**Limping machine: a legged robot for an art installation**

**Who and why**
- Artists are staging a room in which a machine struggles for visitors.
- It lies on the floor, heaves itself up, hauls itself forward and sinks again. It must limp visibly.
- It has four limbs. Each carries a light that it waves at the visitors, and nothing else.
- Visitors should be able to see how it moves.

**Targets**
- Yearly volume: one machine.
- Each cycle: the body rises at least 150 mm and advances at least 0.3 m, within 7 s.
- No limb reaches further than 1.6 m from the middle of the body.
- Mass: aim for 14 kg. Two people lift it, so 20 kg is the limit.

**What it connects to**
- A tether from the ceiling, leaning up to 45° any way. Its chain (3 mm wire, 26 mm links) takes the pull.
- One 10 mm air hose: 0.7 MPa, up to 500 litres of free air a minute.
- One 13 mm cable with 30 cores of 0.5 mm², and two single wires for dimming the lights.
- 24 V, 156 W in all.
- The controller stands off stage. It sends on/off signals and receives nothing back.

**Safety**
- The stop button cuts air and power together. Within 3 s the limbs must have lost their force, with no pressure stored and every limb movable by hand.
- Visitors stay behind a barrier.

**Use and service**
- Dry exhibition hall, hard floor, running through opening hours.
- Lights and parts worn by the floor are changed on the spot with hand tools.

**Cost and making**
- A middle-priced one-off. Cost matters, so standard parts are welcome.
- The maker is a small metal workshop that builds for artists.
- One machine can't pay for moulds or dies, and the workshop has no way of machining a whole frame after it is joined.

## Design

**1. What the body weighs on its limbs**

I size for 16 kg, which is my tally of the pieces, not for the 14 kg aim. That is 16 × 9.81 = 157 N. With all four limbs planted, each bears 39 N. A limping machine rocks, so the worst case is two limbs at 78 N each.

**2. It walks on its knees**

Standing on the limb tips would look more like an animal. But a straight limb puts its tip 0.95 m from the lift pin. That asks 39 × 0.95 = 37 N m of each lift joint on four limbs, and 74 N m on two.

On a folded knee the floor contact is about 0.43 m from the pin as the body leaves the floor. The demand falls to 17 N m on four knees and 34 N m on two, before drag. So the knees carry the body, and the shins are free to wave the lamps.

**3. Air cylinders, run from stop to stop**

Each limb needs three joints: swing to advance, lift to rise, and knee to fold. Geared motors could do this on 24 V. But each would need position feedback, which the controller can't receive, and a high reduction resists being moved by hand when the power is off.

A double-acting air cylinder has two positions that need no sensor, its two ends. Every stroke runs to an end and the valve stays on, so no position depends on timing.

All twelve cylinders have a 27 mm bore. At 0.7 MPa they push 0.7 × 573 = 401 N and pull 366 N. I count on 90% of that when moving.

| Joint | Stroke | Range | Needs | Gives, moving |
|---|---|---|---|---|
| Swing | 4 in | -16 to 45° | about 10 N m (78 N × 0.3 friction × 0.41 m) | 27 N m at its weakest end |
| Lift | 5.5 in | -46 to 16° | 38 N m on two knees, including 4 N m for drag (78 N × 0.3 × 0.16 m) | 45 N m at that point |
| Knee | 6 in | 5 to 121° | about 2 N m, to raise the shin | 11 N m at a straight knee |

A 19 mm bore has half the area. With the same rod it would give the lift about 20 N m and fail on two knees.

**4. Limb lengths from the rise and the barrier**

The thigh is 420 mm between pins. At -46° it brings the knee's sole 188 mm below the soles of the body's buffers, so the body rises 188 mm. A 350 mm thigh at the same angles would give only about 138 mm.

The planted knee stands 0.41 m from the swing axis. Its sweep moves the body 0.41 × (sin 45° + sin 16°) = 0.40 m. The shin is 533 mm from its hinge to its tip.

**5. A limp built into one knee**

The rear left knee has a 5.5 in cylinder with 2.75 in of extra rod, anchored 133 mm from the knee pin where the others have 86 mm. It folds only from 9 to 91°. That limb stands about 12 mm taller, and the body rocks over it at every stride. No control signal is needed for the limp.

**6. A two-storey frame to hold the hips**

On two knees, 78 N acts 0.51 m from the swing axis, which is 40 N m of tilt. In a single tube that would be a couple of about 1.6 kN at the edges of one bush.

I stack upper rails, cross members, corner blocks, lower cross members and lower rails, five layers of 25.4 mm. The two bushes of each hip are then 102 mm apart and carry 40 / 0.102 = 392 N each. The swing cylinder may add its 401 N to the upper one, so a 10 × 25 mm bearing area sees at most about 3.2 MPa.

A welded frame would need its bush seats reamed afterwards, which this workshop can't do. Bolted, the king pins line up the rails before the corner screws are tightened.

Frame and limbs share one tube, 25.4 × 1.6 mm in 6063-T6. Even if the lift's whole stall torque of 56 N m bent a drilled section of the thigh, the stress would be 56,000 / 870 = 64 MPa, against a yield of about 170 MPa. Fatigue isn't in that sum. M5 screws through both walls would crush such a tube, so aluminium sleeves carry their preload.

**7. Hips and hinges**

- The knuckle is a milled 6061 post. Its lug reaches under the lower rail, and a 6 mm crank lies over the upper one. The king pin is clamped between the two.
- Lift and knee pins are clamped between 4 mm hinge plates, 32 mm off the axis of the post or shin that carries them. The thigh's end can then turn past it.
- Pins are stainless steel and run in greased bronze bushes.

**8. Landing and dragging**

Rubber buffers, 25 × 20 mm, stand under the four hip posts and take the landing. Acetal skids in the shins' butts take the drag. A buffer screws out on its own stud, and a skid comes out after one screw with the knee left shut.

**9. Air that leaves by itself**

A valve with a closed centre would trap pressure after a stop, and a two-position valve would always leave one side of the cylinder on the supply. I use 5/3 valves with an exhaust centre: with the coils off, springs open both sides of each cylinder to the silencers.

Three valves sit on a manifold for each limb. A distributor feeds the manifolds through 8 mm hoses, and 6 mm hoses run to dual throttles at the cylinders.

**10. Power and tether**

- With one coil of each valve on, twelve coils at 1.5 W take 18 W and four 10 W lamps take 40 W. Lamp current is limited to 3 A from cold, so the peak is about 90 W.
- One driver board sits in the middle, under a cover, with a keyed plug for each limb. Its transistors and fuses aren't in the model yet.
- The chain hangs on a 6 mm plate at the tail. Hose and cable end in slack loops there. The cable's loop is 410 mm long, where I estimate that a 45° lean asks 369 mm.
- The hoses to the lift and knee cylinders have free loops a tenth longer than the furthest position needs.

**Making**

- Tubes: sawn, drilled in jigs, and reamed where sleeves and bushes sit.
- Plates, trays, cranks, hinge plates and gaskets: laser cut. Pivot and dowel holes are reamed afterwards.
- Board cover and lamp brackets: 5052 sheet, laser cut and bent.
- Knuckles, cylinder brackets and skids: milled. Manifolds and distributor: sawn from flat bar and drilled.
- Pins, bushes and sleeves: turned.
- Bought: cylinders, rod ends, valves, throttles, fittings, lamps and sockets, buffers, chain, connectors and fasteners. For the cabinet, a shut-off valve, a switch and their padlocks.
- Stands: two timber beams, sawn to length.

**Assembly**

1. Press sleeves and bushes into the tubes. Ream the bushes and the shins' sleeves.
2. Join the lower rails, lower cross members and corner blocks.
3. Bolt in the leak-tested valve banks and the board tray.
4. Add the upper cross members with spine and gussets.
5. Hang the knuckles on their king pins, lower the upper rails over the pins, and screw down the corners.
6. Fit the tether plate. Slide in the board and its cover from the side.
7. Fit thighs, shins and skids. Shim the hips and add the cranks.
8. Pin in the cylinders, then mount the lamps.
9. Run hoses and leads, move every joint through its range, and pull the ties tight.
10. Hang the tether, test at 0.2 MPa, and set the throttles.

**Check against the brief**

- Rise of 150 mm: met, 188 mm in the middle and at least 175 mm at the lowest corner as the body rocks.
- Advance of 0.3 m: 0.40 m by geometry. Slip on the hall's floor is to be tested.
- Cycle within 7 s: planned at 6.0 s. To be tested under load.
- Reach of 1.6 m: met, about 1.38 m at full swing.
- Mass: the 14 kg aim is missed by about 2 kg. The 20 kg limit is met. I know no cheap way to save the 2 kg, so I ask the artists: will 16 kg do for the two who lift it?
- Air: met. Even if every cylinder cycled once in 2 s, it would use 410 l/min, against 500.
- Power: met, about 90 W at the peak out of 156 W. Of the cable's 30 cores, 24 carry coil signals, four the power, and two are spare.
- Tether lean of 45°: the loops of cable and hose are to be tested.
- Air and power cut together: planned, with a stop button at the cabinet that cuts the 24 V and opens a dump valve. Neither is modelled; to be tested with the machine.
- Force gone within 3 s, no pressure stored, limbs free to move by hand: a tenth of the force is estimated to be left after 2 s, to be tested.
- Visible working: met. Cylinders, hinges and hoses lie open.
- Limp: built in. How it reads to visitors is to be tested.
- Service with hand tools: met, with air and 24 V padlocked off, and for a buffer with the body on its stands. Lamps change from the front.
- Running through opening hours: not shown. A 6 s cycle makes 600 an hour. Before release I must ask the artists how long the show runs, and work out fatigue at the tubes' holes and the wear of bushes and skids for it.
- Cost: not costed. The bought parts and the workshop's hours must be priced, and the sum put to the artists, before release.

**Weak spots, and what they need**

- A straight knee holds only 14 N m, so the machine can't stand on its tips.
- The lame limb bears nearly half the weight at times. Its knee cushion is estimated at 0.78 J of the 0.8 J allowed, which is too close for an estimate. That knee must be throttled a tenth below the planned 130° a second, which leaves 0.81 × 0.78 = 0.63 J.
- After a stop from full height the body may land at about 1 m/s, and on any hand under a buffer. A pair of stands that carry its 16 kg must go under the lower rails before anyone reaches beneath, also to change a buffer.
- The shins' tips are bare tube and will scrape if a straight limb is lowered. Each needs a plastic end cap, which still has to be drawn.
- The bushes have no seals and need greasing.
- The limbs can pinch, so the barrier is essential. It doesn't protect whoever changes a lamp or a skid inside it, so the air and the 24 V have shut-offs off stage that are padlocked first, and the one for air vents the hose.

**Hands among the limbs and under the body**

People will work on this machine where it lies, so shut-offs and stands are delivered with it. They aren't part of the machine, and the model below leaves them out.

- **Shut-offs:** at the cabinet, a 3/2 hand valve for at least 500 l/min sits last before the tether's hose, and vents the hose when shut. A two-pole switch for 10 A DC cuts the 24 V. Both take a padlock in the off position. Whoever goes inside the barrier presses the stop button, locks both and keeps the keys. The stop button stays in until both are open again, so that the hose still fills slowly.
- **Stands:** two timber beams, 80 × 80 mm and 400 mm long, lie across under the ends of the lower rails, just outside the hips. Each bears about 80 N. When the machine lies on its buffers, the corner screws' heads are 55 mm off the floor, so the beams raise it 25 mm. A buffer's stud needs 12 mm to come out.
- **Setting them:** with both padlocks on, the limbs are swung toward the middle by hand. One person lifts an end by its upper cross member, and the other pushes the beam in from the side, holding it by its end.

The artists haven't answered the question about its weight yet, and the release waits for them.

design.py (build123d, millimetres) builds the pieces and their assembly, and ends with product, the parts list, where each made piece names the folder of its shop programs. Its other words: bodies: what moves as one, the first standing still; joins: how the copies of a body hold; joints: a tree, each at 0 in the pose drawn; stops: copies that meet at the end of a range; loops: pins that close a linkage; cables: drawn only; order: each copy with the way it comes from, and how far; show: about six seconds of the product at work; yearly: how many are made in a year; spec: the ratings, loads, sizes and flows of such a product; drives: what moves each axis; tools: tool points with their payload; balances: it walks, flies, swims or balances. Part 1 of 3:

FILE: design.py
"""Four-limbed pneumatic machine for an art installation: a bolted frame of square aluminium tube, twelve air cylinders, four lamps and a tether."""

import math
from collections import defaultdict
from contextlib import contextmanager
from typing import NamedTuple

from build123d import *


# ---------------------------------------------------------------- sizes
# The frame's own coordinates: origin in the middle of the deck, +x to the tail, +y to the robot's right.

TUBE, WALL = 25.4, 1.6  # 1 x 1/16 inch tube, its ends deburred and left open
HALF = TUBE / 2
RAIL_L = 800
HIP_X, HIP_Y = 330, 140
CROSS_X, CROSS_L = RAIL_L / 2 - HALF, 2 * HIP_Y + TUBE
SPINE_L = RAIL_L - 2 * TUBE
UPPER_RAIL_Z, UPPER_CROSS_Z, BLOCK_Z, LOWER_CROSS_Z, LOWER_RAIL_Z = (-HALF - k * TUBE for k in range(5))
CORNER_SCREW = 5  # each way from the middle of a corner, on its diagonal
GUSSET_T, GUSSET_Y, GUSSET_X = 3, 16, (27, 52)
SPINE_BOLT_X = (-266, -114, 38)  # three bolts whose heads stand on the spine

# Every screw in a tapped hole is set with medium thread locker, and every other one has a lock nut
M3_CLEAR, M5_CLEAR = 3.4, 5.5
G18, G14 = (9.73, 0.907), (13.16, 1.337)  # ISO 228 pipe threads G1/8 and G1/4: diameter, pitch
NPT18, UNF516 = (10.24, 0.941), (7.94, 1.058)  # the cylinders' ports, 1/8 NPT, and their rods, 5/16-24 UNF
SLEEVE_SEAT, SLEEVE_D, SLEEVE_BORE, SLEEVE_L, SLEEVE_COLLAR = 8, 7.9, 5.3, TUBE - WALL, 2.5
ACCESS_D = 10
LEAD_IN, DEBURR, SLEEVE_CHAMFER, PIN_CHAMFER = 0.4, 0.15, 0.3, 0.7
PRESS = 0.02  # by which a sleeve's collar and a cylinder pin's seat exceed their reamed holes

# Pivots of swing, lift and knee: each pin is clamped in its fork by its shoulders, so that it runs in the greased bush alone
PIVOT_HOLE, PIVOT_D = 10, 9.95  # the bush is reamed once more when it is in
SPIGOT_HOLE, SPIGOT_D, SPIGOT_OUT, SPIGOT_THREAD = 6, 5.97, 10, 9.5  # M6
BUSH_SEAT, BUSH_D, BUSH_L, BUSH_FLANGE_D, BUSH_FLANGE = 12, 12.05, TUBE - 0.1, 16, 1.1
THRUST_T, THRUST_BORE = 1.5, 10.3

# Cylinder pins: pressed into one cheek, so that they run in the tang's bush or the rod end's ball alone
GROOVE_D, GROOVE_W, CLIP_D, CLIP_T = 5, 0.75, 11, 0.7  # DIN 6799 size 5
PIN_HEAD_D, PIN_HEAD, PIN_SEAT, PIN_TIP, PIN_PLAY, PIN_FIT, FORK_PLAY = 12, 2, 6, 2, 0.15, 0.04, 0.4

# Hip, in the limb's coordinates: origin on the swing axis at the deck, +x outward
# The five stacked sections of the frame may be 1.25 off either way. The shims under the crank, 0.2 to 2.8 in all, are picked to leave the play
SWING_SHIM, SWING_PLAY = 1.5, 0.1  # play at each flange
SWING_GAP = BUSH_FLANGE + SWING_SHIM + SWING_PLAY
POST_X, LEG_X = 50, 29
LUG_T, LUG_TOP, LUG_FILLET = 10, LOWER_RAIL_Z - HALF - BUSH_FLANGE - SWING_PLAY, 6.5
POST_POCKET = (-52, -124, 20, 10.5)  # top, bottom, width, depth from each side
CRANK_T, CRANK_PIN, CRANK_SCREW = 6, (96, 32), 7.5
KING_L = SWING_GAP - LUG_TOP
DOWEL_D, DOWEL_L, DOWEL_DEPTH = 4, 10, 4.5  # ISO 2338
CRANK_HOLE, CRANK_STUD, CRANK_HEX, CRANK_THREAD = 8, 7.95, 13, 17  # M8
LIFT_Z, LIFT_ANCHOR_Z = -24, -160
NOTCH_SLOPE, EAR_SLOT = 25, 7.8  # the post's underside over the lift cylinder, and the slot's floor behind the pin

# Hinges of lift and knee
HINGE_T, SHIM_T = 4, 1.5  # the shims leave 0.4 of end play
HINGE_OFFSET, HINGE_R, HINGE_L, HINGE_FOOT, HINGE_BOLT = 32, 13, 48, 11.5, 14
HINGE_GAP = TUBE + 2 * SHIM_T
HINGE_W = HINGE_GAP + 2 * HINGE_T
SHOULDER_L, SHOULDER_THREAD, SHOULDER_CLEAR = 35, 9.5, 6.2  # ISO 7379 6 x 35: fitted bolts in reamed holes, which locate the plates

# Rubber buffers under the hip posts take the landing, and acetal skids under the knees the drag. They keep the lift cylinders and their rod ends off the floor, and are changed when worn
BUFFER_D, BUFFER_H, BUFFER_EDGE, BUFFER_PLATE, BUFFER_STUD = 25, 20, 1, 2, 12  # M6
KNEE_SKID_OUT, KNEE_SKID_LIP, KNEE_SKID_R = 15, 8, 4
# The knee skid's tenon has 0.6 of play in the raw bore, 0.35 in the smallest. Its tongue lies on the shin's back wall, and passes under the hinge's sleeves
TENON_W, TENON_L, TENON_R, TENON_CHAMFER = TUBE - 2 * WALL - 0.6, 6, 2, 0.8
TONGUE_T, TONGUE_END, INSERT_D = 6, 8, 6

THIGH_L, THIGH_END = 420, 13
SHIN_L, SHIN_BUTT = 533, 25

# Clevis brackets and where they stand
CLEVIS_H, CLEVIS_R, CLEVIS_BASE, CLEVIS_HEEL, CLEVIS_SCREW = 21.3, 8, 8.5, 25, 18
ANCHOR_TOE = 6.5  # where an anchor bracket's base ends in front of its pin
ANCHOR = HALF + CLEVIS_H
SWING_ANCHOR_X = 52
LIFT_EYE_X = 352
KNEE_ANCHOR, LAME_ANCHOR = 86, 133  # from the knee pin, up the thigh
KNEE_EYE_X = 345

# Crimped stainless air cylinders of the interchangeable 1-1/16 inch type with a rear pivot: 3.84 inch and the stroke from the pivot to the rod's tip
INCH = 25.4
BORE, BARREL_D, CAP_D, ROD_D, CAP_L, PISTON_L, NOSE_D, NOSE_L, PORT_FLAT = 27, 28, 28.4, UNF516[0], 22, 16.5, 15.9, 12.7, 12.7
TANG, TANG_R, ROD_OUT, ROD_THREAD = 8.6, 7.1, 15.7, 12.7
ROD_END_L, ROD_END_D, ROD_END_W, ROD_END_THREAD, ROD_TIP, JAM_NUT = 34.9, 22.2, 8.7, 19, 27, 4.6  # female rod end 5/16-24
MPA = 0.7
SEALS = 0.9  # the share of the force that friction leaves to a moving rod
# 401 N and 366 N. A lift gives 44 N m moving; raising the 16 kg machine asks 19 N m of it on four knees, and 37 on two.
PUSH, PULL = MPA * math.pi * BORE**2 / 4, MPA * math.pi * (BORE**2 - ROD_D**2) / 4
CUSHION_J = 0.8
# Degrees a second, as set at the throttles. Even if two planted limbs move the whole 16 kg, no cushion of swing or lift takes more than 0.7 J.
# A knee straightens at 2.3 times its mean speed, with 0.7 J in the shin.
SPEEDS = {"swing": 50, "lift": 55, "knee": 130}
THROTTLE_AXIS, THROTTLE_MOUTH = 12, 21

# Lamps
LAMP_X, LAMP_H, LAMP_D, LAMP_RIM, LAMP_NECK = 412, 30, 35, 2.5, 28  # MR11
LAMP_PIN_D, LAMP_PIN_L, LAMP_PIN_PITCH = 1, 6, 4  # GU4
# The socket is screwed to the bracket's heel. It stands 0.8 short of the lamp's neck, so that the rim alone seats the lamp
LAMP_SOCKET_D, LAMP_SOCKET_L, LAMP_SOCKET_SCREW, LAMP_SOCKET_FLOOR = 17, 11, 6, 7.5
LAMP_T, BEZEL_T, LAMP_BEND, LAMP_FRAME, LAMP_SCREW, LAMP_CORNER = 3, 2, 3, 42, 16, 3
LAMP_HOLE, BEZEL_HOLE, LAMP_FOOT, LAMP_FOOT_W, LAMP_BOLTS = 32, 31, 36, 25, (12, 24)
RUBBER_T, RUBBER_SEATED = 1, 0.8
LAMP_GASKET_BORE = 30.6  # stretches onto the reflector
LAMP_SPACER_D, LAMP_SPACER_BORE, LAMP_SPACER_L = 6, 3.2, LAMP_RIM + 2 * RUBBER_SEATED

# Trays, valve banks and distributor
TRAY_W, TRAY_T, TRAY_BOLT, TRAY_PORT, TRAY_WINDOW = 60, 3, 18, 17, 32
TRAY_Z = LOWER_RAIL_Z + HALF
BANK_X, BANK_Y = 185, 60
MANIFOLD_W, MANIFOLD_T, MANIFOLD_H, MANIFOLD_SCREW = 56, 16, 76, 22
STATIONS = (22, 41, 60)  # swing, lift and knee valve, from the manifold's foot
GALLERY_D, GALLERY_PITCH, PORT_D = 6, 14, 4
VALVE_L, VALVE_W, VALVE_H, COIL_L, VALVE_SCREW, VALVE_OUTLET = 56, 18, 27, 40, (21.5, 6), 8
SPRING_CAP = 12
DISTRIBUTOR_L, DISTRIBUTOR_W, DISTRIBUTOR_H, DISTRIBUTOR_OUTLET, DISTRIBUTOR_SCREW = 84, 30, 20, 26, (9, 15)
FITTING_L, ELBOW_AXIS, ELBOW_MOUTH, PLUG_DEPTH = 15, 16, 22, 7

# Driver board and its cover
BOARD_W, BOARD_L, BOARD_T, BOARD_R, BOARD_HOLE, BOARD_HOLE_D, BOARD_SPACER = 70, 180, 1.6, 3, (24, 84), 3.2, 10
BOARD_PROPS = [(0, -47), (0, 47)]  # two more spacers, on either side of the distributor
POLE_PITCH, POLE_HOLE, SOCKET_DEPTH, SOCKET_H, PLUG_L, PLUG_GRIP = 3.81, 1.2, 8, 7.2, 9, 0.04
LIMB_POLES, TETHER_POLES, LIMB_SOCKET_Y = 11, 15, 55
COVER_T, COVER_BEND, COVER_W, COVER_SKIRT = 1, 1, BOARD_W + 2, 6
PILLAR_L, PILLAR_STUD, PILLAR_TAP = 20, 6, 7

# Tether
TETHER_T, TETHER_W, TETHER_BOLT, TETHER_PORT, TETHER_PORT_D, TETHER_WINDOW = 6, 156, 66, 42, 20.5, 44
SOCKET_FLANGE, SOCKET_FLANGE_T, SOCKET_SCREW = 32, 3, 12.5  # M27 connector with a square flange: four M3 screws on 25 mm
EYE_Z, EYE_D, EYE_R = -14, 8, 8
LINK_WIRE, LINK_PITCH, LINK_GAP, LINKS = 3, 26, 5.5, 26  # DIN 5685 C, 3 mm
QUICK_WIRE, QUICK_PITCH, QUICK_GAP, QUICK_GATE, QUICK_SLEEVE = 4, 39, 11, 10, 16  # the wide-opening kind, whose gate passes over the tether plate
CHAIN_LEAN = (42, 15)  # from upright, at its foot and at its top
TETHER_TIES = (4, 6, 11, 13, 19, 25)  # the links that carry one
TETHER_OFFSET, TETHER_SPREAD, TETHER_BULGE = 15, 6, 16
WIRE_LAY, WIRE_BULGE = (5.6, 7), (8, 16)  # the two thin wires lie in the groove between cable and hose, and stand out in a bight between two ties
# The cable's service loop is 410 long from the lowest tie, where a chain that leans up to 45 degrees any way asks 369. It hangs 27 mm above the post buffers' soles.
DRIP_DEPTH, DRIP_Y, DRIP_Z, DRIP_OUT = 57, 96, -75, 28  # its depth under the gland; where it comes down, and how far that is behind the plug
SPARE_ON, SPARE_LINKS = 2, 5  # the link that the chain's spare end hangs from, and the spare end's own links

# Hoses, leads and ties
HOSE_D, FEED_D, SUPPLY_D, LEAD_D, COIL_LEAD_D, LOOM_D, CABLE_D, WIRE_D = 6, 8, 10, 4, 4, 8, 13, 2
LOOM_BEND = 28
TIE_W, TIE_T, TIE_TAIL = 4.8, 1.2, 4
HOSE_LAY, LEAD_LAY = (7.5, 0.3), -5.5  # across the face of the tube that they lie on
HIP_TIE_X, RAIL_TIES, SPINE_TIE = 260, (112, 165), 88
LOW_TIE_X, LOW_PLAIN_TIE, BARREL_TIE, BARREL_LAY = 228, 50, 70, 35  # the last in degrees, upward from the ports
THIGH_TIE, ANCHOR_TIE, KNEE_TIE = 115, 125, 37  # from the lift pin, back from the knee cylinder's anchor, back from the knee pin
SHIN_TIES = (50, 135, 260, 320)
# Free lengths from tie to tie or throttle, a tenth more than the furthest pose needs
HIP_LOOP, LIFT_LOOPS, KNEE_LOOPS = 285, (151, 168), (151, 285)


class Eye(NamedTuple):
    """A cylinder's tang or rod end: its bore and its width."""

    hole: float
    width: float

    @property
    def fork(self):
        return self.width + FORK_PLAY

    @property
    def pin(self):
        return self.hole - PIN_FIT


TANG_EYE, ROD_EYE = Eye(6.35, 9.5), Eye(7.94, 11.1)  # 1/4 and 5/16 inch


class Ram(NamedTuple):
    """An air cylinder as it is ordered: its stroke and its extra rod length, in inches."""

    name: str
    inches: float
    extra: float = 0

    @property
    def stroke(self):
        return self.inches * INCH

    @property
    def shut(self):
        """From eye to eye, with the rod end."""
        return TANG + 2 * CAP_L + PISTON_L + self.stroke + NOSE_L + ROD_OUT + self.extra * INCH + ROD_TIP

    @property
    def ports(self):
        return TANG + CAP_L / 2, TANG + 1.5 * CAP_L + PISTON_L + self.stroke


SWING_RAM = Ram("Swing", 4)
LIFT_RAM = Ram("Lift", 5.5, 1)
KNEE_RAM = Ram("Knee", 6)
LAME_RAM = Ram("Lame knee", 5.5, 2.75)


class Limb(NamedTuple):
    """A limb's corner of the frame, and its pose: swing outward, lift upward and the knee's upward fold."""

    name: str
    end: int
    side: int
    swing: float
    lift: float
    knee: float
    lame: bool = False
    bight: float = 46  # how far the lamp lead stands out at the knee
    hip_ties: int = 1  # side by side on the upper rail

    @property
    def hand(self):
        """+1 if the limb's own +y faces the middle of the body."""
        return self.end * self.side


LIMBS = (
    Limb("front left", -1, -1, 13, -14.5, 17.3, bight=88),
    Limb("rear left", 1, -1, 25, -21.5, 91, lame=True),
    Limb("front right", -1, 1, 23, -8, 120.5, hip_ties=2),
    Limb("rear right", 1, 1, -15.5, -27, 80),
)

# ---------------------------------------------------------------- holes

SIGNS = (-1, 1)
UP, DOWN = (0, 0, 1), (0, 0, -1)
ON_BASE = (Align.CENTER, Align.CENTER, Align.MIN)
UNDER_TOP = (Align.CENTER, Align.CENTER, Align.MAX)
COARSE = {3: 0.5, 5: 0.8, 6: 1, 8: 1.25}


class Hole(NamedTuple):
    """A hole from its mouth. depth is that of the full diameter; a tapped one has a pitch and a thread length."""

    at: tuple
    along: tuple
    d: float
    depth: float
    reamed: bool = False
    pitch: float = 0
    thread: float = 0
    lead: float = LEAD_IN

    @property
    def core(self):
        return round((self.d - self.pitch) * 20) / 20

    @property
    def point(self):
        return self.core / 2 / math.tan(math.radians(59))

    @property
    def mouth(self):
        """A frame on the mouth, its z pointing out of the piece."""
        return Plane(self.at, z_dir=-Vector(self.along)).location


def tapped(at, along, d, thread, pitch=None):
    pitch = pitch or COARSE[d]
    return Hole(at, along, d, thread + 3 * pitch, pitch=pitch, thread=thread)


def drill(holes):
    """Cuts holes into the part that is being built, with the drill's point, the thread and a lead-in on reamed ones."""
    for hole in holes:
        with Locations(hole.mouth):
            Cylinder(hole.core / 2, hole.depth, align=UNDER_TOP, mode=Mode.SUBTRACT)
            if hole.thread:
                Cylinder(hole.d / 2, hole.thread, align=UNDER_TOP, mode=Mode.SUBTRACT)
            if hole.reamed:
                Cone(hole.d / 2, hole.d / 2 + hole.lead, hole.lead, align=UNDER_TOP, mode=Mode.SUBTRACT)
        with Locations(hole.mouth * Pos(0, 0, -hole.depth)):
            Cone(0, hole.core / 2, hole.point, align=UNDER_TOP, mode=Mode.SUBTRACT)


def bolt_holes(mouths, along):
    """Through both walls of a tube. The near wall is reamed for a sleeve, which stands on the far wall."""
    return [hole for at in mouths for hole in (Hole(at, along, M5_CLEAR, TUBE + 1), Hole(at, along, SLEEVE_SEAT, WALL + 1, reamed=True, lead=DEBURR))]


def sunk_holes(mouths, along):
    """The screw's head passes through the near wall and bears inside the far one, so that nothing drags on the floor."""
    return [Hole(at, along, d, depth) for at in mouths for d, depth in ((M5_CLEAR, TUBE + 1), (ACCESS_D, WALL + 1))]


def bush_holes(mouths, along):
    return [Hole(at, along, BUSH_SEAT, TUBE + 1, reamed=True) for at in mouths]


RAIL_CORNERS = bolt_holes([(e * CROSS_X + s * CORNER_SCREW, s * CORNER_SCREW, HALF) for e in SIGNS for s in SIGNS], DOWN)
RAIL_PIVOTS = bush_holes([(e * HIP_X, 0, HALF) for e in SIGNS], DOWN)
RAIL_CLEVISES = bolt_holes([(e * (SWING_ANCHOR_X - x), HALF, 0) for e in SIGNS for x in (0, CLEVIS_SCREW)], (0, -1, 0))
RAIL_TRAYS = bolt_holes([(x + s * TRAY_BOLT, 0, HALF) for x in (-BANK_X, 0, BANK_X) for s in SIGNS], DOWN)
CROSS_CORNERS = bolt_holes([(e * HIP_Y + s * CORNER_SCREW, -s * CORNER_SCREW, HALF) for e in SIGNS for s in SIGNS], DOWN)
CROSS_GUSSET = bolt_holes([(s * GUSSET_Y, 0, HALF) for s in SIGNS], DOWN)
CROSS_TETHER = bolt_holes([(s * TETHER_BOLT, -HALF, 0) for s in SIGNS], (0, 1, 0))
SPINE_GUSSETS = bolt_holes([(e * (CROSS_X - x), 0, HALF) for e in SIGNS for x in GUSSET_X], DOWN)
SPINE_BOLTS = bolt_holes([(x, 0, HALF) for x in SPINE_BOLT_X], DOWN)
THIGH_PIVOTS = bush_holes([(x, HALF, 0) for x in (0, THIGH_L)], (0, -1, 0))
THIGH_LIFT = bolt_holes([(LIFT_EYE_X + x, 0, HALF) for x in (0, CLEVIS_SCREW)], DOWN)
THIGH_KNEE, THIGH_LAME = (bolt_holes([(THIGH_L - anchor - x, 0, -HALF) for x in (0, CLEVIS_SCREW)], UP) for anchor in (KNEE_ANCHOR, LAME_ANCHOR))
SHIN_HINGE = [Hole((s * HINGE_BOLT, HALF, 0), (0, -1, 0), d, depth, reamed=True, lead=DEBURR) for s in SIGNS for d, depth in ((SPIGOT_HOLE, TUBE + 1), (SLEEVE_SEAT, WALL + 1))]
SHIN_SKID = Hole((0, 0, -HALF), UP, M5_CLEAR, WALL + 1)
SHIN_CLEVIS = sunk_holes([(KNEE_EYE_X + x, 0, -HALF) for x in (0, CLEVIS_SCREW)], UP)
SHIN_LAMP = sunk_holes([(LAMP_X - x, 0, -HALF) for x in LAMP_BOLTS], UP)

# Each tube: from, to, holes
UPPER_RAIL = (-RAIL_L / 2, RAIL_L / 2, RAIL_CORNERS + RAIL_CLEVISES + RAIL_PIVOTS)
LOWER_RAIL = (-RAIL_L / 2, RAIL_L / 2, RAIL_CORNERS + RAIL_TRAYS + RAIL_PIVOTS)
UPPER_HEAD_CROSS = (-CROSS_L / 2, CROSS_L / 2, CROSS_CORNERS + CROSS_GUSSET)
UPPER_TAIL_CROSS = (-CROSS_L / 2, CROSS_L / 2, CROSS_CORNERS + CROSS_GUSSET + CROSS_TETHER)
LOWER_HEAD_CROSS = (-CROSS_L / 2, CROSS_L / 2, CROSS_CORNERS)
LOWER_TAIL_CROSS = (-CROSS_L / 2, CROSS_L / 2, CROSS_CORNERS + CROSS_TETHER)
SPINE = (-SPINE_L / 2, SPINE_L / 2, SPINE_GUSSETS + SPINE_BOLTS)
THIGH = (-THIGH_END, THIGH_L + THIGH_END, THIGH_LIFT + THIGH_KNEE + THIGH_PIVOTS)
LAME_THIGH = (-THIGH_END, THIGH_L + THIGH_END, THIGH_LIFT + THIGH_LAME + THIGH_PIVOTS)
SHIN = (-SHIN_BUTT, SHIN_L, [*SHIN_HINGE, SHIN_SKID, *SHIN_CLEVIS, *SHIN_LAMP])

BLOCK_HOLES = [tapped((s * CORNER_SCREW, s * face * CORNER_SCREW, face * HALF), (0, 0, -face), 5, 15.5) for face in SIGNS for s in SIGNS]
KNUCKLE_HINGE = [Hole((POST_X, -HALF, LIFT_Z + s * HINGE_BOLT), (0, 1, 0), SPIGOT_HOLE, TUBE + 1, reamed=True) for s in SIGNS]
KNUCKLE_EYE = Hole((POST_X, -HALF, LIFT_ANCHOR_Z), (0, 1, 0), TANG_EYE.hole, TUBE + 1, reamed=True)
LEG_FOOT = LIFT_ANCHOR_Z - CLEVIS_R
KNUCKLE_ENDS = [
    Hole((0, 0, LUG_TOP - LUG_T), UP, SPIGOT_HOLE, LUG_T + 1, reamed=True),
    Hole((POST_X, 0, SWING_GAP), DOWN, DOWEL_D, DOWEL_DEPTH + 1, reamed=True),
    *(tapped((POST_X + s * CRANK_SCREW, 0, SWING_GAP), DOWN, 5, 12) for s in SIGNS),
    tapped((LEG_X, 0, LEG_FOOT), UP, 6, BUFFER_STUD + 2),
]
CRANK_PIVOTS = [Hole((x, y, CRANK_T), DOWN, d, CRANK_T + 1, reamed=True) for (x, y), d in (((0, 0), SPIGOT_HOLE), ((POST_X, 0), DOWEL_D), (CRANK_PIN, CRANK_HOLE))]
HINGE_BOLTS = [(s * HINGE_BOLT, -HINGE_OFFSET) for s in SIGNS]
HINGE_HOLES = [Hole((x, y, HINGE_T), DOWN, SPIGOT_HOLE, HINGE_T + 1, reamed=True) for x, y in ((0, 0), *HINGE_BOLTS)]
KNEE_SKID_HOLE = Hole((0, 0, WALL - HALF), UP, INSERT_D, TONGUE_T + 1)
SOCKET_SCREWS = [(a * SOCKET_SCREW, b * SOCKET_SCREW) for a in SIGNS for b in SIGNS]
TETHER_TAPS = [tapped((x - TETHER_PORT, y, TETHER_T), DOWN, 3, TETHER_T + 1) for x, y in SOCKET_SCREWS]
COVER_SCREWS = [(a * BOARD_HOLE[0], b * BOARD_HOLE[1]) for a in SIGNS for b in SIGNS]
BOARD_SCREWS = [*COVER_SCREWS, *BOARD_PROPS]
DISTRIBUTOR_SCREWS = [(s * DISTRIBUTOR_SCREW[0], s * DISTRIBUTOR_SCREW[1]) for s in SIGNS]

# Manifold: pressure comes in from below, the two exhausts leave at the top
MANIFOLD_TOP = [hole for s in SIGNS for hole in (tapped((s * GALLERY_PITCH, 0, MANIFOLD_H), DOWN, G18[0], 7, G18[1]), Hole((s * GALLERY_PITCH, 0, MANIFOLD_H), DOWN, GALLERY_D, MANIFOLD_H - STATIONS[0] + 2))]
MANIFOLD_FOOT = [tapped((0, 0, 0), UP, G18[0], 7, G18[1]), Hole((0, 0, 0), UP, GALLERY_D, STATIONS[-1] + 2), *(tapped((s * MANIFOLD_SCREW, 0, 0), UP, 5, 8.5) for s in SIGNS)]
MANIFOLD_FACE = [
    *(Hole((k * GALLERY_PITCH, MANIFOLD_T / 2, z), (0, -1, 0), PORT_D, MANIFOLD_T / 2 - 1) for z in STATIONS for k in (-1, 0, 1)),
    *(tapped((s * VALVE_SCREW[0], MANIFOLD_T / 2, z - s * VALVE_SCREW[1]), (0, -1, 0), 3, 8.5) for z in STATIONS for s in SIGNS),
]
DISTRIBUTOR_INLET = tapped((DISTRIBUTOR_W / 2, 0, 0), (-1, 0, 0), G14[0], 9, G14[1])
DISTRIBUTOR_PLUG = tapped((0, DISTRIBUTOR_L / 2, 0), (0, -1, 0), G18[0], PLUG_DEPTH + 0.5, G18[1])
DISTRIBUTOR_OUTLETS = [tapped((e * DISTRIBUTOR_W / 2, s * DISTRIBUTOR_OUTLET, 0), (-e, 0, 0), G18[0], 7, G18[1]) for s in SIGNS for e in SIGNS]
DISTRIBUTOR_WAYS = [Hole(DISTRIBUTOR_PLUG.at, (0, -1, 0), GALLERY_D, DISTRIBUTOR_L / 2 + DISTRIBUTOR_OUTLET + 2), *(Hole(h.at, h.along, GALLERY_D, DISTRIBUTOR_W / 2 + 5) for h in DISTRIBUTOR_OUTLETS[1::2])]
DISTRIBUTOR_TOP = [tapped((x, y, DISTRIBUTOR_H / 2), DOWN, 5, 8.5) for x, y in DISTRIBUTOR_SCREWS]
DISTRIBUTOR_HOLES = [DISTRIBUTOR_INLET, DISTRIBUTOR_PLUG, *DISTRIBUTOR_OUTLETS, *DISTRIBUTOR_WAYS, *DISTRIBUTOR_TOP]

# Sockets on the board: poles, x, y, and the way that the mouth faces
SOCKET_X = BOARD_W / 2 - SOCKET_DEPTH
BOARD_SOCKETS = [*((TETHER_POLES, end * SOCKET_X, 0, end) for end in SIGNS), *((LIMB_POLES, limb.end * SOCKET_X, limb.side * LIMB_SOCKET_Y, limb.end) for limb in LIMBS)]

# ---------------------------------------------------------------- frame


def tube(start, end, holes):
    with BuildPart() as part:
        with BuildSketch(Plane.YZ.offset(start)):
            Rectangle(TUBE, TUBE)
            Rectangle(TUBE - 2 * WALL, TUBE - 2 * WALL, mode=Mode.SUBTRACT)
        extrude(amount=end - start)
        drill(holes)
    return part.part


def make_upper_rail():
    return tube(*UPPER_RAIL)


def make_lower_rail():
    return tube(*LOWER_RAIL)


def make_upper_head_cross_member():
    return tube(*UPPER_HEAD_CROSS)


def make_upper_tail_cross_member():
    return tube(*UPPER_TAIL_CROSS)


def make_lower_head_cross_member():
    return tube(*LOWER_HEAD_CROSS)


def make_lower_tail_cross_member():
    return tube(*LOWER_TAIL_CROSS)


def make_spine():
    return tube(*SPINE)


def make_corner_block():
    with BuildPart() as part:
        Box(TUBE, TUBE, TUBE)
        drill(BLOCK_HOLES)
    return part.part


def turned(outline):
    """A solid of revolution about z through (radius, z) points."""
    with BuildPart() as part:
        with BuildSketch(Plane.XZ):
            with BuildLine():
                Polyline(*outline, close=True)
            make_face()
        revolve(axis=Axis.Z)
    return part.part


def sleeve(bore, lead=0):
    """Takes a bolt's preload, so that the tube isn't crushed. Its collar is pressed into the near wall, and keeps it there"""
    r, collar, c = SLEEVE_D / 2, (SLEEVE_SEAT + PRESS) / 2, SLEEVE_CHAMFER
    mouth = [(bore / 2, -lead), (bore / 2 + lead, 0)] if lead else [(bore / 2, 0)]
    return turned([*mouth, (collar, 0), (collar, -SLEEVE_COLLAR), (r, -SLEEVE_COLLAR - c), (r, c - SLEEVE_L), (r - c, -SLEEVE_L), (bore / 2, -SLEEVE_L)])


def make_sleeve():
    return sleeve(SLEEVE_BORE)


def make_hinge_sleeve():
    """For a fitted bolt of the knee. It is reamed once more when it is in, in line with the far wall"""
    return sleeve(SPIGOT_HOLE, SLEEVE_CHAMFER)


def plate(sketch, thickness, holes=()):
    with BuildPart() as part:
        extrude(sketch, amount=thickness, dir=UP)
        drill(holes)
    return part.part


def punch(d, places):
    with Locations(*places):
        Circle(d / 2, mode=Mode.SUBTRACT)


def make_spine_gusset():
    w, edge, tip = GUSSET_Y + 10, HALF - 1, GUSSET_X[-1] + 10
    with BuildSketch() as flat:
        Polygon((edge, -w), (edge, w), (-edge, w), (-tip, edge), (-tip, -edge), (-edge, -w), align=None)
        fillet(flat.vertices(), 4)
        punch(M5_CLEAR, [(0, s * GUSSET_Y) for s in SIGNS] + [(-x, 0) for x in GUSSET_X])
    return plate(flat.sketch, GUSSET_T)


def make_tether_plate():
    """Carries the air coupling, and the connector on four tapped holes; its ear is the eye for the chain."""
    h, eye = 3 * HALF, EYE_Z - BLOCK_Z
    with BuildSketch() as flat:
        RectangleRounded(TETHER_W, 2 * h, 6)
        with Locations((0, eye)):
            Circle(EYE_R)
            Rectangle(2 * EYE_R, eye - h, align=(Align.CENTER, Align.MAX))
        fillet([v for v in flat.vertices() if abs(v.Y - h) < 0.01 and abs(v.X) < 2 * EYE_R], 6)
        punch(EYE_D, [(0, eye)])
        punch(TETHER_WINDOW, [(0, 0)])
        punch(TETHER_PORT_D, [(s * TETHER_PORT, 0) for s in SIGNS])
        punch(M5_CLEAR, [(a * TETHER_BOLT, b * TUBE) for a in SIGNS for b in SIGNS])
    return plate(flat.sketch, TETHER_T, TETHER_TAPS)


def tray_blank():
    RectangleRounded(TRAY_W, CROSS_L, 5)
    punch(M5_CLEAR, [(a * TRAY_BOLT, b * HIP_Y) for a in SIGNS for b in SIGNS])


def make_valve_tray():
    with BuildSketch() as flat:
        tray_blank()
        punch(TRAY_PORT, [(0, s * BANK_Y) for s in SIGNS])
        punch(M5_CLEAR, [(a * MANIFOLD_SCREW, b * BANK_Y) for a in SIGNS for b in SIGNS])
        punch(TRAY_WINDOW, [(0, s * y) for s in SIGNS for y in (22, 102)])
    return plate(flat.sketch, TRAY_T)


def make_board_tray():
    with BuildSketch() as flat:
        tray_blank()
        punch(M3_CLEAR, BOARD_SCREWS)
        punch(M5_CLEAR, DISTRIBUTOR_SCREWS)
        punch(TRAY_W - 16, [(0, y) for y in (-112, 112)])
        punch(TRAY_W - 28, [(0, y) for y in (-72, 72)])
    return plate(flat.sketch, TRAY_T)


# ---------------------------------------------------------------- air and electrics


def make_manifold():
    """Three stations on a pressure gallery and two exhaust galleries"""
    with BuildPart() as part:
        Box(MANIFOLD_W, MANIFOLD_T, MANIFOLD_H, align=ON_BASE)
        drill(MANIFOLD_TOP + MANIFOLD_FOOT + MANIFOLD_FACE)
    return part.part


def make_distributor():
    """One inlet and four outlets on a plugged gallery"""
    with BuildPart() as part:
        Box(DISTRIBUTOR_W, DISTRIBUTOR_L, DISTRIBUTOR_H)
        drill(DISTRIBUTOR_HOLES)
    return part.part


VALVE_SCREWS = [(s * VALVE_SCREW[0], s * VALVE_SCREW[1]) for s in SIGNS]
VALVE_PORTS = [(k * GALLERY_PITCH, 0) for k in (-1, 0, 1)]


def make_valve_gasket():
    with BuildSketch() as flat:
        RectangleRounded(VALVE_L, VALVE_W + 0.6, 2)
        punch(PORT_D, VALVE_PORTS)
        punch(3.2, VALVE_SCREWS)
    return plate(flat.sketch, RUBBER_T)


def pole_offsets(poles):
    return [(k - (poles - 1) / 2) * POLE_PITCH for k in range(poles)]


def make_driver_board():
    with BuildSketch() as flat:
        RectangleRounded(BOARD_W, BOARD_L, BOARD_R)
        punch(BOARD_HOLE_D, BOARD_SCREWS)
        punch(POLE_HOLE, [(x, y + pole) for poles, x, y, _ in BOARD_SOCKETS for pole in pole_offsets(poles)])
    return plate(flat.sketch, BOARD_T)


def make_board_cover():
    """A shallow channel that keeps hoses and dirt off the board, and slides out sideways under the spine"""
    t, w, edge = COVER_T, COVER_W / 2, COVER_T - COVER_SKIRT
    half = [(w, 0), (w, edge), (w + t, edge), (w + t, t)]
    with BuildPart() as part:
        with BuildSketch(Plane.XZ) as section:
            Polygon(*half, *((-x, z) for x, z in half[::-1]), align=None)
            for z, radius in ((0, COVER_BEND), (t, COVER_BEND + t)):
                fillet([v for v in section.vertices() if abs(v.Y - z) < 0.01 and abs(abs(v.X) - w - z) < 0.01], radius)
        extrude(amount=BOARD_L / 2, both=True)
        drill([Hole((x, y, t), DOWN, M3_CLEAR, 2 * t) for x, y in COVER_SCREWS])
    return part.part


# ---------------------------------------------------------------- limbs


NOTCH = (LEG_X + HALF + LUG_FILLET, LIFT_ANCHOR_Z + CLEVIS_R + LUG_FILLET)


def knuckle_outline():
    back, front, heel = POST_X - HALF, POST_X + HALF, LEG_X - HALF
    ear, slope = LIFT_ANCHOR_Z + CLEVIS_R, math.radians(NOTCH_SLOPE)
    roof = (NOTCH[0] - LUG_FILLET * math.sin(slope), NOTCH[1] + LUG_FILLET * math.cos(slope))
    with BuildSketch() as side:
        with BuildLine():
            Polyline((POST_X, LEG_FOOT), (heel, LEG_FOOT), (heel, LUG_TOP - LUG_T), (-HALF, LUG_TOP - LUG_T), (-HALF, LUG_TOP), (back, LUG_TOP), (back, SWING_GAP), (front, SWING_GAP),
                     (front, roof[1] + (front - roof[0]) * math.tan(slope)), roof)
            ThreePointArc(roof, (NOTCH[0] - LUG_FILLET, NOTCH[1]), (NOTCH[0], ear))
            Line((NOTCH[0], ear), (POST_X, ear))
            ThreePointArc((POST_X, ear), (POST_X + CLEVIS_R, LIFT_ANCHOR_Z), (POST_X, LEG_FOOT))
        make_face()
        fillet([v for v in side.vertices() if min(math.dist((v.X, v.Y), corner) for corner in ((back, LUG_TOP), (heel, LUG_TOP - LUG_T))) < 0.01], LUG_FILLET)
        fillet([v for v in side.vertices() if v.X < 0], 2)
    return side.sketch


def fork_slot(eye, plane, floor, top, length):
    """Cuts the slot for a cylinder's eye, with a lead-in at its mouth. plane: x across the slot, y toward its mouth."""
    w, c = eye.fork / 2, 2 * LEAD_IN
    with BuildSketch(plane) as slot:
        Polygon((-w, floor), (w, floor), (w, top - c), (w + c, top), (-w - c, top), (-w, top - c), align=None)
    extrude(slot.sketch, amount=length, both=True, mode=Mode.SUBTRACT)


def make_knuckle():
    """The post of a hip. Its lug reaches under the lower rail; the leg below stands on the buffer, and its forked ear anchors the lift cylinder."""
    top, bottom, width, depth = POST_POCKET
    with BuildPart() as part:
        extrude(Plane.XZ * knuckle_outline(), amount=HALF, both=True)
        with BuildSketch(*(Plane.XZ.offset(s * (HALF - depth / 2)) for s in SIGNS)):
            with Locations((POST_X, (top + bottom) / 2)):
                SlotOverall(top - bottom, width, rotation=90)
        extrude(amount=depth / 2, both=True, mode=Mode.SUBTRACT)
        fork_slot(TANG_EYE, Plane((POST_X, 0, LIFT_ANCHOR_Z), x_dir=(0, -1, 0), z_dir=UP), -EAR_SLOT, CLEVIS_R, NOTCH[1] - LIFT_ANCHOR_Z)
        drill([*KNUCKLE_HINGE, KNUCKLE_EYE, *KNUCKLE_ENDS])
    return part.part


KNEE_SOLE, KNEE_LIP = -SHIN_BUTT - KNEE_SKID_OUT, -HALF - KNEE_SKID_LIP


def knee_skid_head():
    with BuildSketch() as side:
        Polygon((KNEE_SOLE, KNEE_LIP), (-SHIN_BUTT, KNEE_LIP), (-SHIN_BUTT, HALF), (KNEE_SOLE, HALF), align=None)
        fillet([v for v in side.vertices() if v.X < KNEE_SOLE + 0.01 or v.Y < KNEE_LIP + 0.01], KNEE_SKID_R)
    return side.sketch


def tenon_section(height):
    """Across the shin, standing on its back wall."""
    with BuildSketch() as section:
        with Locations((0, WALL - HALF)):
            RectangleRounded(TENON_W, height, TENON_R, align=(Align.CENTER, Align.MIN))
    return section.sketch


def make_knee_skid():
    """In the shin's coordinates. The head lands on the tube's end, and the tenon takes the drag. One screw in the tongue holds it, so that it is changed with the knee left shut"""
    butt, end, top, c = Plane.YZ.offset(-SHIN_BUTT), TENON_L - SHIN_BUTT, WALL - HALF + TENON_W, TENON_CHAMFER
    with BuildPart() as part:
        extrude(Plane.XZ * knee_skid_head(), amount=HALF, both=True)
        extrude(butt * tenon_section(TENON_W), amount=TENON_L)
        with BuildSketch(Plane.XZ):
            Polygon((end, top), (end - c, top), (end, top - c), align=None)
        extrude(amount=HALF, both=True, mode=Mode.SUBTRACT)
        extrude(butt * tenon_section(TONGUE_T), amount=SHIN_BUTT + TONGUE_END)
        chamfer(part.faces().sort_by(Axis.X)[-1].edges(), c)
        drill([KNEE_SKID_HOLE])
    return part.part


def make_swing_crank():
    """Lies on the upper rail and the post, and leans toward the middle of the body; turned over for the other hand. The king pin centres it, and a dowel clocks it."""
    knee = (POST_X + CRANK_SCREW, 0)
    reach = math.dist(knee, CRANK_PIN)
    with BuildSketch() as flat:
        SlotCenterPoint((knee[0] / 2, 0), knee, TUBE)
        with Locations(((knee[0] + CRANK_PIN[0]) / 2, CRANK_PIN[1] / 2)):
            SlotCenterToCenter(reach, TUBE, rotation=math.degrees(math.asin(CRANK_PIN[1] / reach)))
        fillet([v for v in flat.vertices() if abs(v.Y - HALF) < 0.01 and v.X > HALF], 30)
        punch(M5_CLEAR, [(POST_X + s * CRANK_SCREW, 0) for s in SIGNS])
    return plate(flat.sketch, CRANK_T, CRANK_PIVOTS)


def pivot_pin(journal, upper, lower):
    """A journal about the origin, and at each end a spigot that fits a plate of the given thickness and ends in M6."""
    r, spigot, shoulder = PIVOT_D / 2, SPIGOT_D / 2, journal / 2

    def end(thickness):
        tip = shoulder + thickness + SPIGOT_OUT
        return [(0, tip), (spigot - PIN_CHAMFER, tip), (spigot, tip - PIN_CHAMFER), (spigot, shoulder), (r - LEAD_IN, shoulder), (r, shoulder - LEAD_IN)]

    return turned([*end(upper), *((a, -b) for a, b in end(lower)[::-1])])


KING_PIN, HINGE_PIN = (KING_L, CRANK_T, LUG_T), (HINGE_GAP, HINGE_T, HINGE_T)


def make_king_pin():
    """Clamped between the crank and the knuckle's lug"""
    return pivot_pin(*KING_PIN)


def make_hinge_pin():
    """Clamped between a pair of hinge plates"""
    return pivot_pin(*HINGE_PIN)


def pin_tip(eye, z):
    """The end of a cylinder's pin below z: the groove for its E-clip, and a lead-in."""
    r, end = eye.pin / 2, z - GROOVE_W - PIN_TIP
    return [(r, z), (GROOVE_D / 2, z), (GROOVE_D / 2, z - GROOVE_W), (r, z - GROOVE_W), (r, end + PIN_CHAMFER), (r - PIN_CHAMFER, end), (0, end)]


CLEVIS_GRIP = TUBE + PIN_PLAY
CRANK_COLLAR = SWING_GAP - UPPER_RAIL_Z - ROD_EYE.width / 2 - PIN_PLAY
CRANK_GRIP = CRANK_COLLAR + ROD_EYE.width + 2 * PIN_PLAY


def headed_pin(eye):
    r, seat = PIN_HEAD_D / 2, (eye.hole + PRESS) / 2
    return turned([(0, PIN_HEAD), (r - LEAD_IN, PIN_HEAD), (r, PIN_HEAD - LEAD_IN), (r, 0), (seat, 0), (seat, -PIN_SEAT), (eye.pin / 2, -PIN_SEAT - LEAD_IN), *pin_tip(eye, -CLEVIS_GRIP)])


def make_clevis_pin():
    return headed_pin(ROD_EYE)


def make_anchor_pin():
    return headed_pin(TANG_EYE)


def make_crank_pin():
    """From hexagon bar: M8 through the crank, a collar for the spanner, and a journal for the rod end."""
    r = CRANK_STUD / 2
    stem = turned([(0, CRANK_THREAD), (r - PIN_CHAMFER, CRANK_THREAD), (r, CRANK_THREAD - PIN_CHAMFER), (r, 0), (ROD_EYE.pin / 2, -1), *pin_tip(ROD_EYE, -CRANK_GRIP)])
    with BuildPart() as part:
        add(stem)
        with BuildSketch():
            RegularPolygon(CRANK_HEX / 2, 6, major_radius=False)
        extrude(amount=-CRANK_COLLAR)
    return part.part


def make_pivot_bush():
    """Pressed through both walls of a tube up to its flange"""
    r, bore, end, c = BUSH_D / 2, PIVOT_HOLE / 2, -BUSH_L, SLEEVE_CHAMFER
    return turned([(bore + c, BUSH_FLANGE), (BUSH_FLANGE_D / 2, BUSH_FLANGE), (BUSH_FLANGE_D / 2, 0), (r, 0), (r, end + c), (r - c, end), (bore + c, end), (bore, end + c), (bore, BUSH_FLANGE - c)])


def make_thrust_washer():
    with BuildSketch() as flat:
        Circle(BUSH_FLANGE_D / 2 + 2)
        punch(THRUST_BORE, [(0, 0)])
    return plate(flat.sketch, THRUST_T)


def tangent(point, centre, radius, side):
    """Where a line from point touches a circle."""
    angle = math.atan2(point[1] - centre[1], point[0] - centre[0]) + side * math.acos(radius / math.dist(point, centre))
    return centre[0] + radius * math.cos(angle), centre[1] + radius * math.sin(angle)


def make_hinge_plate():
    """A pair on each post carries the lift pin, a pair on each shin the knee pin."""
    w, foot, shoulder = HINGE_L / 2, -HINGE_OFFSET - HINGE_FOOT, HINGE_FOOT - HINGE_OFFSET
    x, y = tangent((w, shoulder), (0, 0), HINGE_R, 1)
    with BuildSketch() as flat:
        with BuildLine():
            Polyline((-x, y), (-w, shoulder), (-w, foot), (w, foot), (w, shoulder), (x, y))
            ThreePointArc((x, y), (0, HINGE_R), (-x, y))
        make_face()
        fillet([v for v in flat.vertices() if v.Y < shoulder + 0.01], 3)
    return plate(flat.sketch, HINGE_T, HINGE_HOLES)


def make_hinge_shim():
    """Spreads the hinge plates for the bush's flange and the thrust washer"""
    with BuildSketch() as flat:
        with Locations((0, -HINGE_OFFSET)):
            RectangleRounded(HINGE_L, 2 * HINGE_FOOT, 3)
        punch(SHOULDER_CLEAR, HINGE_BOLTS)
    return plate(flat.sketch, SHIM_T)


def make_thigh():
    return tube(*THIGH)


def make_lame_thigh():
    return tube(*LAME_THIGH)


def make_shin():
    return tube(*SHIN)


def clevis_outline(toe):
    heel = (-CLEVIS_HEEL, CLEVIS_BASE + 1)
    back = tangent(heel, (0, CLEVIS_H), CLEVIS_R, -1)
    with BuildSketch() as side:
        with BuildLine():
            Polyline(back, heel, (-CLEVIS_HEEL, 0), (toe, 0), (CLEVIS_R, CLEVIS_H))
            ThreePointArc((CLEVIS_R, CLEVIS_H), (0, CLEVIS_H + CLEVIS_R), back)
        make_face()
    return side.sketch


CLEVIS_TAPS = [Hole((-x, 0, 0), UP, 5, CLEVIS_BASE, pitch=COARSE[5], thread=CLEVIS_BASE) for x in (0, CLEVIS_SCREW)]


def clevis_hole(eye):
    return Hole((0, -HALF, CLEVIS_H), (0, 1, 0), eye.hole, TUBE + 1, reamed=True)


def bracket(eye, toe):
    """A fork that is screwed on from the far side of its tube."""
    with BuildPart() as part:
        extrude(Plane.XZ * clevis_outline(toe), amount=HALF, both=True)
        fork_slot(eye, Plane.YZ, CLEVIS_BASE, CLEVIS_H + CLEVIS_R, CLEVIS_HEEL + 1)
        drill([clevis_hole(eye), *CLEVIS_TAPS])
    return part.part


def make_clevis_bracket():
    """Holds a rod end."""
    return bracket(ROD_EYE, CLEVIS_R)


def make_anchor_bracket():
    """Holds a cylinder's tang. Its front falls back under the pin, clear of the rear cap of a barrel that dips toward the tube."""
    return bracket(TANG_EYE, ANCHOR_TOE)


LAMP_SCREWS = [(a * LAMP_SCREW, b * LAMP_SCREW) for a in SIGNS for b in SIGNS]


def lamp_frame(hole, screws=M3_CLEAR):
    RectangleRounded(LAMP_FRAME, LAMP_FRAME, LAMP_CORNER)
    punch(hole, [(0, 0)])
    punch(screws, LAMP_SCREWS)


def make_lamp_bracket():
    """A foot on the shin, bent up at the front into the rear half of the lamp's frame, and at its heel into a seat for the socket."""
    t, r, neck, heel = LAMP_T, LAMP_BEND, LAMP_H - LAMP_FRAME / 2, -LAMP_FOOT - LAMP_T
    with BuildPart() as part:
        with BuildSketch(Plane.XZ) as section:
            Polygon((heel, 0), (t, 0), (t, neck), (0, neck), (0, t), (-LAMP_FOOT, t), (-LAMP_FOOT, LAMP_H), (heel, LAMP_H), align=None)
            for z, radius in ((0, r + t), (t, r)):
                fillet([v for v in section.vertices() if abs(v.Y - z) < 0.01], radius)
        extrude(amount=LAMP_FOOT_W / 2, both=True)
        with BuildSketch(Plane.YZ.shift_origin((0, 0, LAMP_H))):
            lamp_frame(LAMP_HOLE)
        with BuildSketch(Plane.YZ.shift_origin((0, 0, LAMP_H)).offset(heel)):
            Circle(LAMP_FOOT_W / 2)
        extrude(amount=t)
        drill([Hole((-x, 0, t), DOWN, M5_CLEAR, 2 * t) for x in LAMP_BOLTS])
        drill([Hole((-LAMP_FOOT, 0, LAMP_H + s * LAMP_SOCKET_SCREW), (-1, 0, 0), M3_CLEAR, 2 * t) for s in SIGNS])
    return part.part


def make_lamp_bezel():
    with BuildSketch() as flat:
        lamp_frame(BEZEL_HOLE)
    return plate(flat.sketch, BEZEL_T)


def make_lamp_gasket():
    """Sits on the four spacers and keeps the lamp's glass rim off the metal"""
    with BuildSketch() as flat:
        lamp_frame(LAMP_GASKET_BORE, LAMP_SPACER_D + 0.1)
    return plate(flat.sketch, RUBBER_T)


def ring(bore, outside, height):
    with BuildPart() as part:
        Cylinder(outside / 2, height, align=ON_BASE)
        Cylinder(bore / 2, height, align=ON_BASE, mode=Mode.SUBTRACT)
    return part.part


def make_lamp_spacer():
    """Sets the squeeze of the two gaskets."""
    return ring(LAMP_SPACER_BORE, LAMP_SPACER_D, LAMP_SPACER_L)


# ---------------------------------------------------------------- bought pieces


def hexagon(across, z0, z1, mode=Mode.ADD):
    with BuildSketch(Plane.XY.offset(z0)) as section:
        RegularPolygon(across / 2, 6, major_radius=False)
    extrude(section.sketch, amount=z1 - z0, mode=mode)


def round_bar(d, a, b, plane=Plane.XY, mode=Mode.ADD):
    """A cylinder along the plane's normal, from a to b."""
    with Locations(plane.offset(a)):
        Cylinder(d / 2, b - a, align=ON_BASE, mode=mode)

def cap_screw(d, length, head_d, head, key, shoulder=None):
    """ISO 4762; with shoulder (diameter, length), ISO 7379."""
    tip = 0.6 if d > 3 else 0.36
    neck = [(shoulder[0] / 2, 0), (shoulder[0] / 2, -shoulder[1]), (d / 2, -shoulder[1])] if shoulder else [(d / 2, 0)]
    blank = turned([(0, head), (head_d / 2 - 0.4, head), (head_d / 2, head - 0.5), (head_d / 2, 0), *neck, (d / 2, tip - length), (d / 2 - tip, -length), (0, -length)])
    with BuildPart() as part:
        add(blank)
        hexagon(key, 0.45 * head, head, Mode.SUBTRACT)
    return part.part


def make_screw(d, length):
    return cap_screw(d, length, *{3: (5.5, 3, 2.5), 5: (8.5, 5, 4)}[d])


def make_shoulder_screw():
    return cap_screw(5, SHOULDER_L + SHOULDER_THREAD, 10, 4.5, 3, (SPIGOT_D, SHOULDER_L))


def make_button_screw(length):
    """ISO 7380 M5"""
    blank = turned([(0, 2.75), (1.9, 2.75), (4.3, 1.1), (4.75, 0.4), (4.75, 0), (2.5, 0), (2.5, 0.6 - length), (1.9, -length), (0, -length)])
    with BuildPart() as part:
        add(blank)
        hexagon(3, 0.7, 2.75, Mode.SUBTRACT)
    return part.part


def make_skid_screw():
    """Its low head stays 4.7 mm off the floor when the shin lies flat."""
    return make_button_screw(8)


def make_post_buffer():
    """The rubber of a cylindrical buffer, which comes bonded to its stud's plate"""
    with BuildPart() as part:
        round_bar(BUFFER_D, -BUFFER_H, -BUFFER_PLATE)
        fillet(part.edges().sort_by(Axis.Z)[0], BUFFER_EDGE)
    return part.part


def make_buffer_stud():
    """The buffer's steel plate and its M6 stud"""
    with BuildPart() as part:
        round_bar(BUFFER_D, -BUFFER_PLATE, 0)
        round_bar(6, 0, BUFFER_STUD)
        chamfer(part.edges().sort_by(Axis.Z)[-1], PIN_CHAMFER)
    return part.part


def make_skid_insert():
    """A brass insert M5, set with heat."""
    with BuildPart() as part:
        round_bar(INSERT_D, -TONGUE_T, 0)
        round_bar(5, -TONGUE_T, 0, mode=Mode.SUBTRACT)
    return part.part


def nut(d, across, height, collar=0):
    with BuildPart() as part:
        hexagon(across, 0, height)
        if collar:
            with Locations((0, 0, height)):
                Cone(0.47 * across, 0.4 * across, collar, align=ON_BASE)
        round_bar(d, 0, height + collar, mode=Mode.SUBTRACT)
    return part.part


def make_lock_nut(d):
    """ISO 10511"""
    return nut(d, *{3: (5.5, 2.4, 1.6), 5: (8, 4.7, 1.5), 6: (10, 5.2, 1.8), 8: (13, 6.8, 2.4)}[d])


def make_jam_nut():
    """ASME B18.2.2, 5/16-24"""
    return nut(ROD_D, 12.7, JAM_NUT)


def make_washer(d):
    """ISO 7089"""
    return ring(*{5: (5.3, 10, 1), 6: (6.4, 12, 1.6)}[d])


def make_shim_ring():
    """DIN 988."""
    return ring(PIVOT_HOLE + 0.05, BUSH_FLANGE_D, SWING_SHIM)


def make_dowel():
    """ISO 2338"""
    r, c = DOWEL_D / 2, LEAD_IN
    return turned([(0, 0), (r - c, 0), (r, c), (r, DOWEL_L - c), (r - c, DOWEL_L), (0, DOWEL_L)])


def make_e_clip():
    """DIN 6799 size 5, open toward +x."""
    with BuildSketch() as flat:
        Circle(CLIP_D / 2)
        Circle(GROOVE_D / 2, mode=Mode.SUBTRACT)
        Polygon((0, 0), (1.4, -2.1), (6.5, -3.1), (6.5, 3.1), (1.4, 2.1), align=None, mode=Mode.SUBTRACT)
    return plate(flat.sketch, CLIP_T)


def make_board_pillar():
    with BuildPart() as part:
        hexagon(5.5, 0, PILLAR_L)
        round_bar(3, -PILLAR_STUD, 0)
        round_bar(3, PILLAR_L - PILLAR_TAP, PILLAR_L, mode=Mode.SUBTRACT)
    return part.part


def make_board_spacer():
    return nut(3, 5.5, BOARD_SPACER)


PORT_PLANE = Plane((0, 0, 0), x_dir=(1, 0, 0), z_dir=(0, 1, 0))


def make_barrel(ram):
    """Along +x from its rear eye, ports toward +y: rear cap with bushed tang, rolled-on tube, front cap with rod bush."""
    r, tube_r, rear = CAP_D / 2, BARREL_D / 2, TANG + CAP_L
    front = rear + PISTON_L + ram.stroke
    end = front + CAP_L
    with BuildPart() as part:
        with BuildSketch():
            with BuildLine():
                Polyline((TANG, 0), (TANG, r - 1), (TANG + 1, r), (rear - 3, r), (rear - 2, r - 0.7), (rear - 1, tube_r), (front + 1, tube_r), (front + 2, r - 0.7), (front + 3, r), (end - 1, r), (end, r - 1),
                         (end, NOSE_D / 2), (end + NOSE_L, NOSE_D / 2), (end + NOSE_L, ROD_D / 2 + 0.03), (front, ROD_D / 2 + 0.03), (front, BORE / 2), (rear, BORE / 2), (rear, 0), close=True)
            make_face()
        revolve(axis=Axis.X)
        with BuildSketch(Plane.XZ):
            Circle(TANG_R)
            Rectangle(TANG, 2 * TANG_R, align=(Align.MIN, Align.CENTER))
            Circle(TANG_EYE.hole / 2, mode=Mode.SUBTRACT)
        extrude(amount=TANG_EYE.width / 2, both=True)
        for x, way in zip(ram.ports, (1, -1)):
            port = PORT_PLANE.shift_origin((x, 0, 0))
            round_bar(13.6, PORT_FLAT, r + 1, port, Mode.SUBTRACT)
            round_bar(NPT18[0], PORT_FLAT - 6.5, r, port, Mode.SUBTRACT)
            round_bar(3, 0, CAP_L / 2 + 1, Plane((x, 7.5, 0), z_dir=(way, 0, 0)), Mode.SUBTRACT)
    return part.part


def make_piston_rod(ram):
    """Along -x from the centre of its rod end: the threaded tip, the rod, and the piston with its two seal grooves."""
    back = TANG + CAP_L - ram.shut
    r, face = BORE / 2 - 0.03, back + PISTON_L
    grooves = [(back + x + dx, r - deep) for x in (3, 11) for dx, deep in ((0, 0), (0, 1), (2.5, 1), (2.5, 0))]
    with BuildPart() as part:
        with BuildSketch():
            with BuildLine():
                Polyline((back, 0), (back, r), *grooves, (face, r), (face, ROD_D / 2), (-ROD_TIP - 0.7, ROD_D / 2), (-ROD_TIP, ROD_D / 2 - 0.7), (-ROD_TIP, 0), close=True)
            make_face()
        revolve(axis=Axis.X)
    return part.part


def make_rod_end():
    w = ROD_END_W / 2
    with BuildPart() as part:
        round_bar(ROD_END_D, -w, w, PORT_PLANE)
        with BuildSketch():
            with BuildLine():
                Polyline((-9, 0), (-9, w - 0.1), (-15, 5.4), (-ROD_END_L, 5.4), (-ROD_END_L, 0), close=True)
            make_face()
        revolve(axis=Axis.X)
        with BuildSketch(Plane.YZ.offset(-ROD_END_L)):
            RegularPolygon(5.55, 6, major_radius=False)
        extrude(amount=5)
        for s in SIGNS:
            with Locations(Plane((0, s * w, 0), z_dir=(0, s, 0))):
                Cone(6.5, 5.5, ROD_EYE.width / 2 - w, align=ON_BASE)
        round_bar(ROD_EYE.hole, -ROD_EYE.width, ROD_EYE.width, PORT_PLANE, Mode.SUBTRACT)
        round_bar(ROD_D, -ROD_END_L, ROD_END_THREAD - ROD_END_L, Plane.YZ, Mode.SUBTRACT)
    return part.part


def hose_mouth(hose, axis, mouth):
    """The side branch of an elbow, along +x at height axis."""
    branch = Plane.YZ.shift_origin((0, 0, axis))
    round_bar(hose + 5, 0, mouth - 2.5, branch)
    round_bar(hose + 2.5, mouth - 2.5, mouth - 1.2, branch)
    round_bar(hose + 4.5, mouth - 1.2, mouth, branch)
    round_bar(hose + 0.2, mouth - 13, mouth, branch, Mode.SUBTRACT)
    round_bar(hose - 2, 0, mouth, branch, Mode.SUBTRACT)
    round_bar(5, -6, axis + 2.5, mode=Mode.SUBTRACT)


def make_throttle():
    """A banjo elbow with two needles and their knobs: the upright one meters the exhaust, the one at the back the air that comes in."""
    back = Plane((0, 0, THROTTLE_AXIS), z_dir=(-1, 0, 0))
    with BuildPart() as part:
        round_bar(NPT18[0], -5, 0)
        round_bar(13, 0, 18.5)
        hexagon(11, 18.5, 21)
        hexagon(7, 21, 23)
        round_bar(4, 23, 25)
        round_bar(8, 25, 28.5)
        round_bar(9, 0, 10, back)
        round_bar(4, 10, 12, back)
        round_bar(8, 12, 15.5, back)
        hose_mouth(HOSE_D, THROTTLE_AXIS, THROTTLE_MOUTH)
    return part.part


def make_feed_elbow():
    with BuildPart() as part:
        round_bar(G18[0], -5, 0)
        hexagon(13, 0, 8)
        round_bar(13, 8, ELBOW_AXIS + 7)
        hose_mouth(FEED_D, ELBOW_AXIS, ELBOW_MOUTH)
    return part.part


def make_fitting(hose, thread, across, reach=5):
    """A straight push-in fitting."""
    with BuildPart() as part:
        round_bar(thread[0], -reach, 0)
        hexagon(across, 0, 6)
        round_bar(hose + 5, 6, FITTING_L - 2.5)
        round_bar(hose + 2.5, FITTING_L - 2.5, FITTING_L - 1.2)
        round_bar(hose + 4.5, FITTING_L - 1.2, FITTING_L)
        round_bar(hose + 0.2, 2, FITTING_L, mode=Mode.SUBTRACT)
        round_bar(hose - 2, -reach, 2, mode=Mode.SUBTRACT)
    return part.part
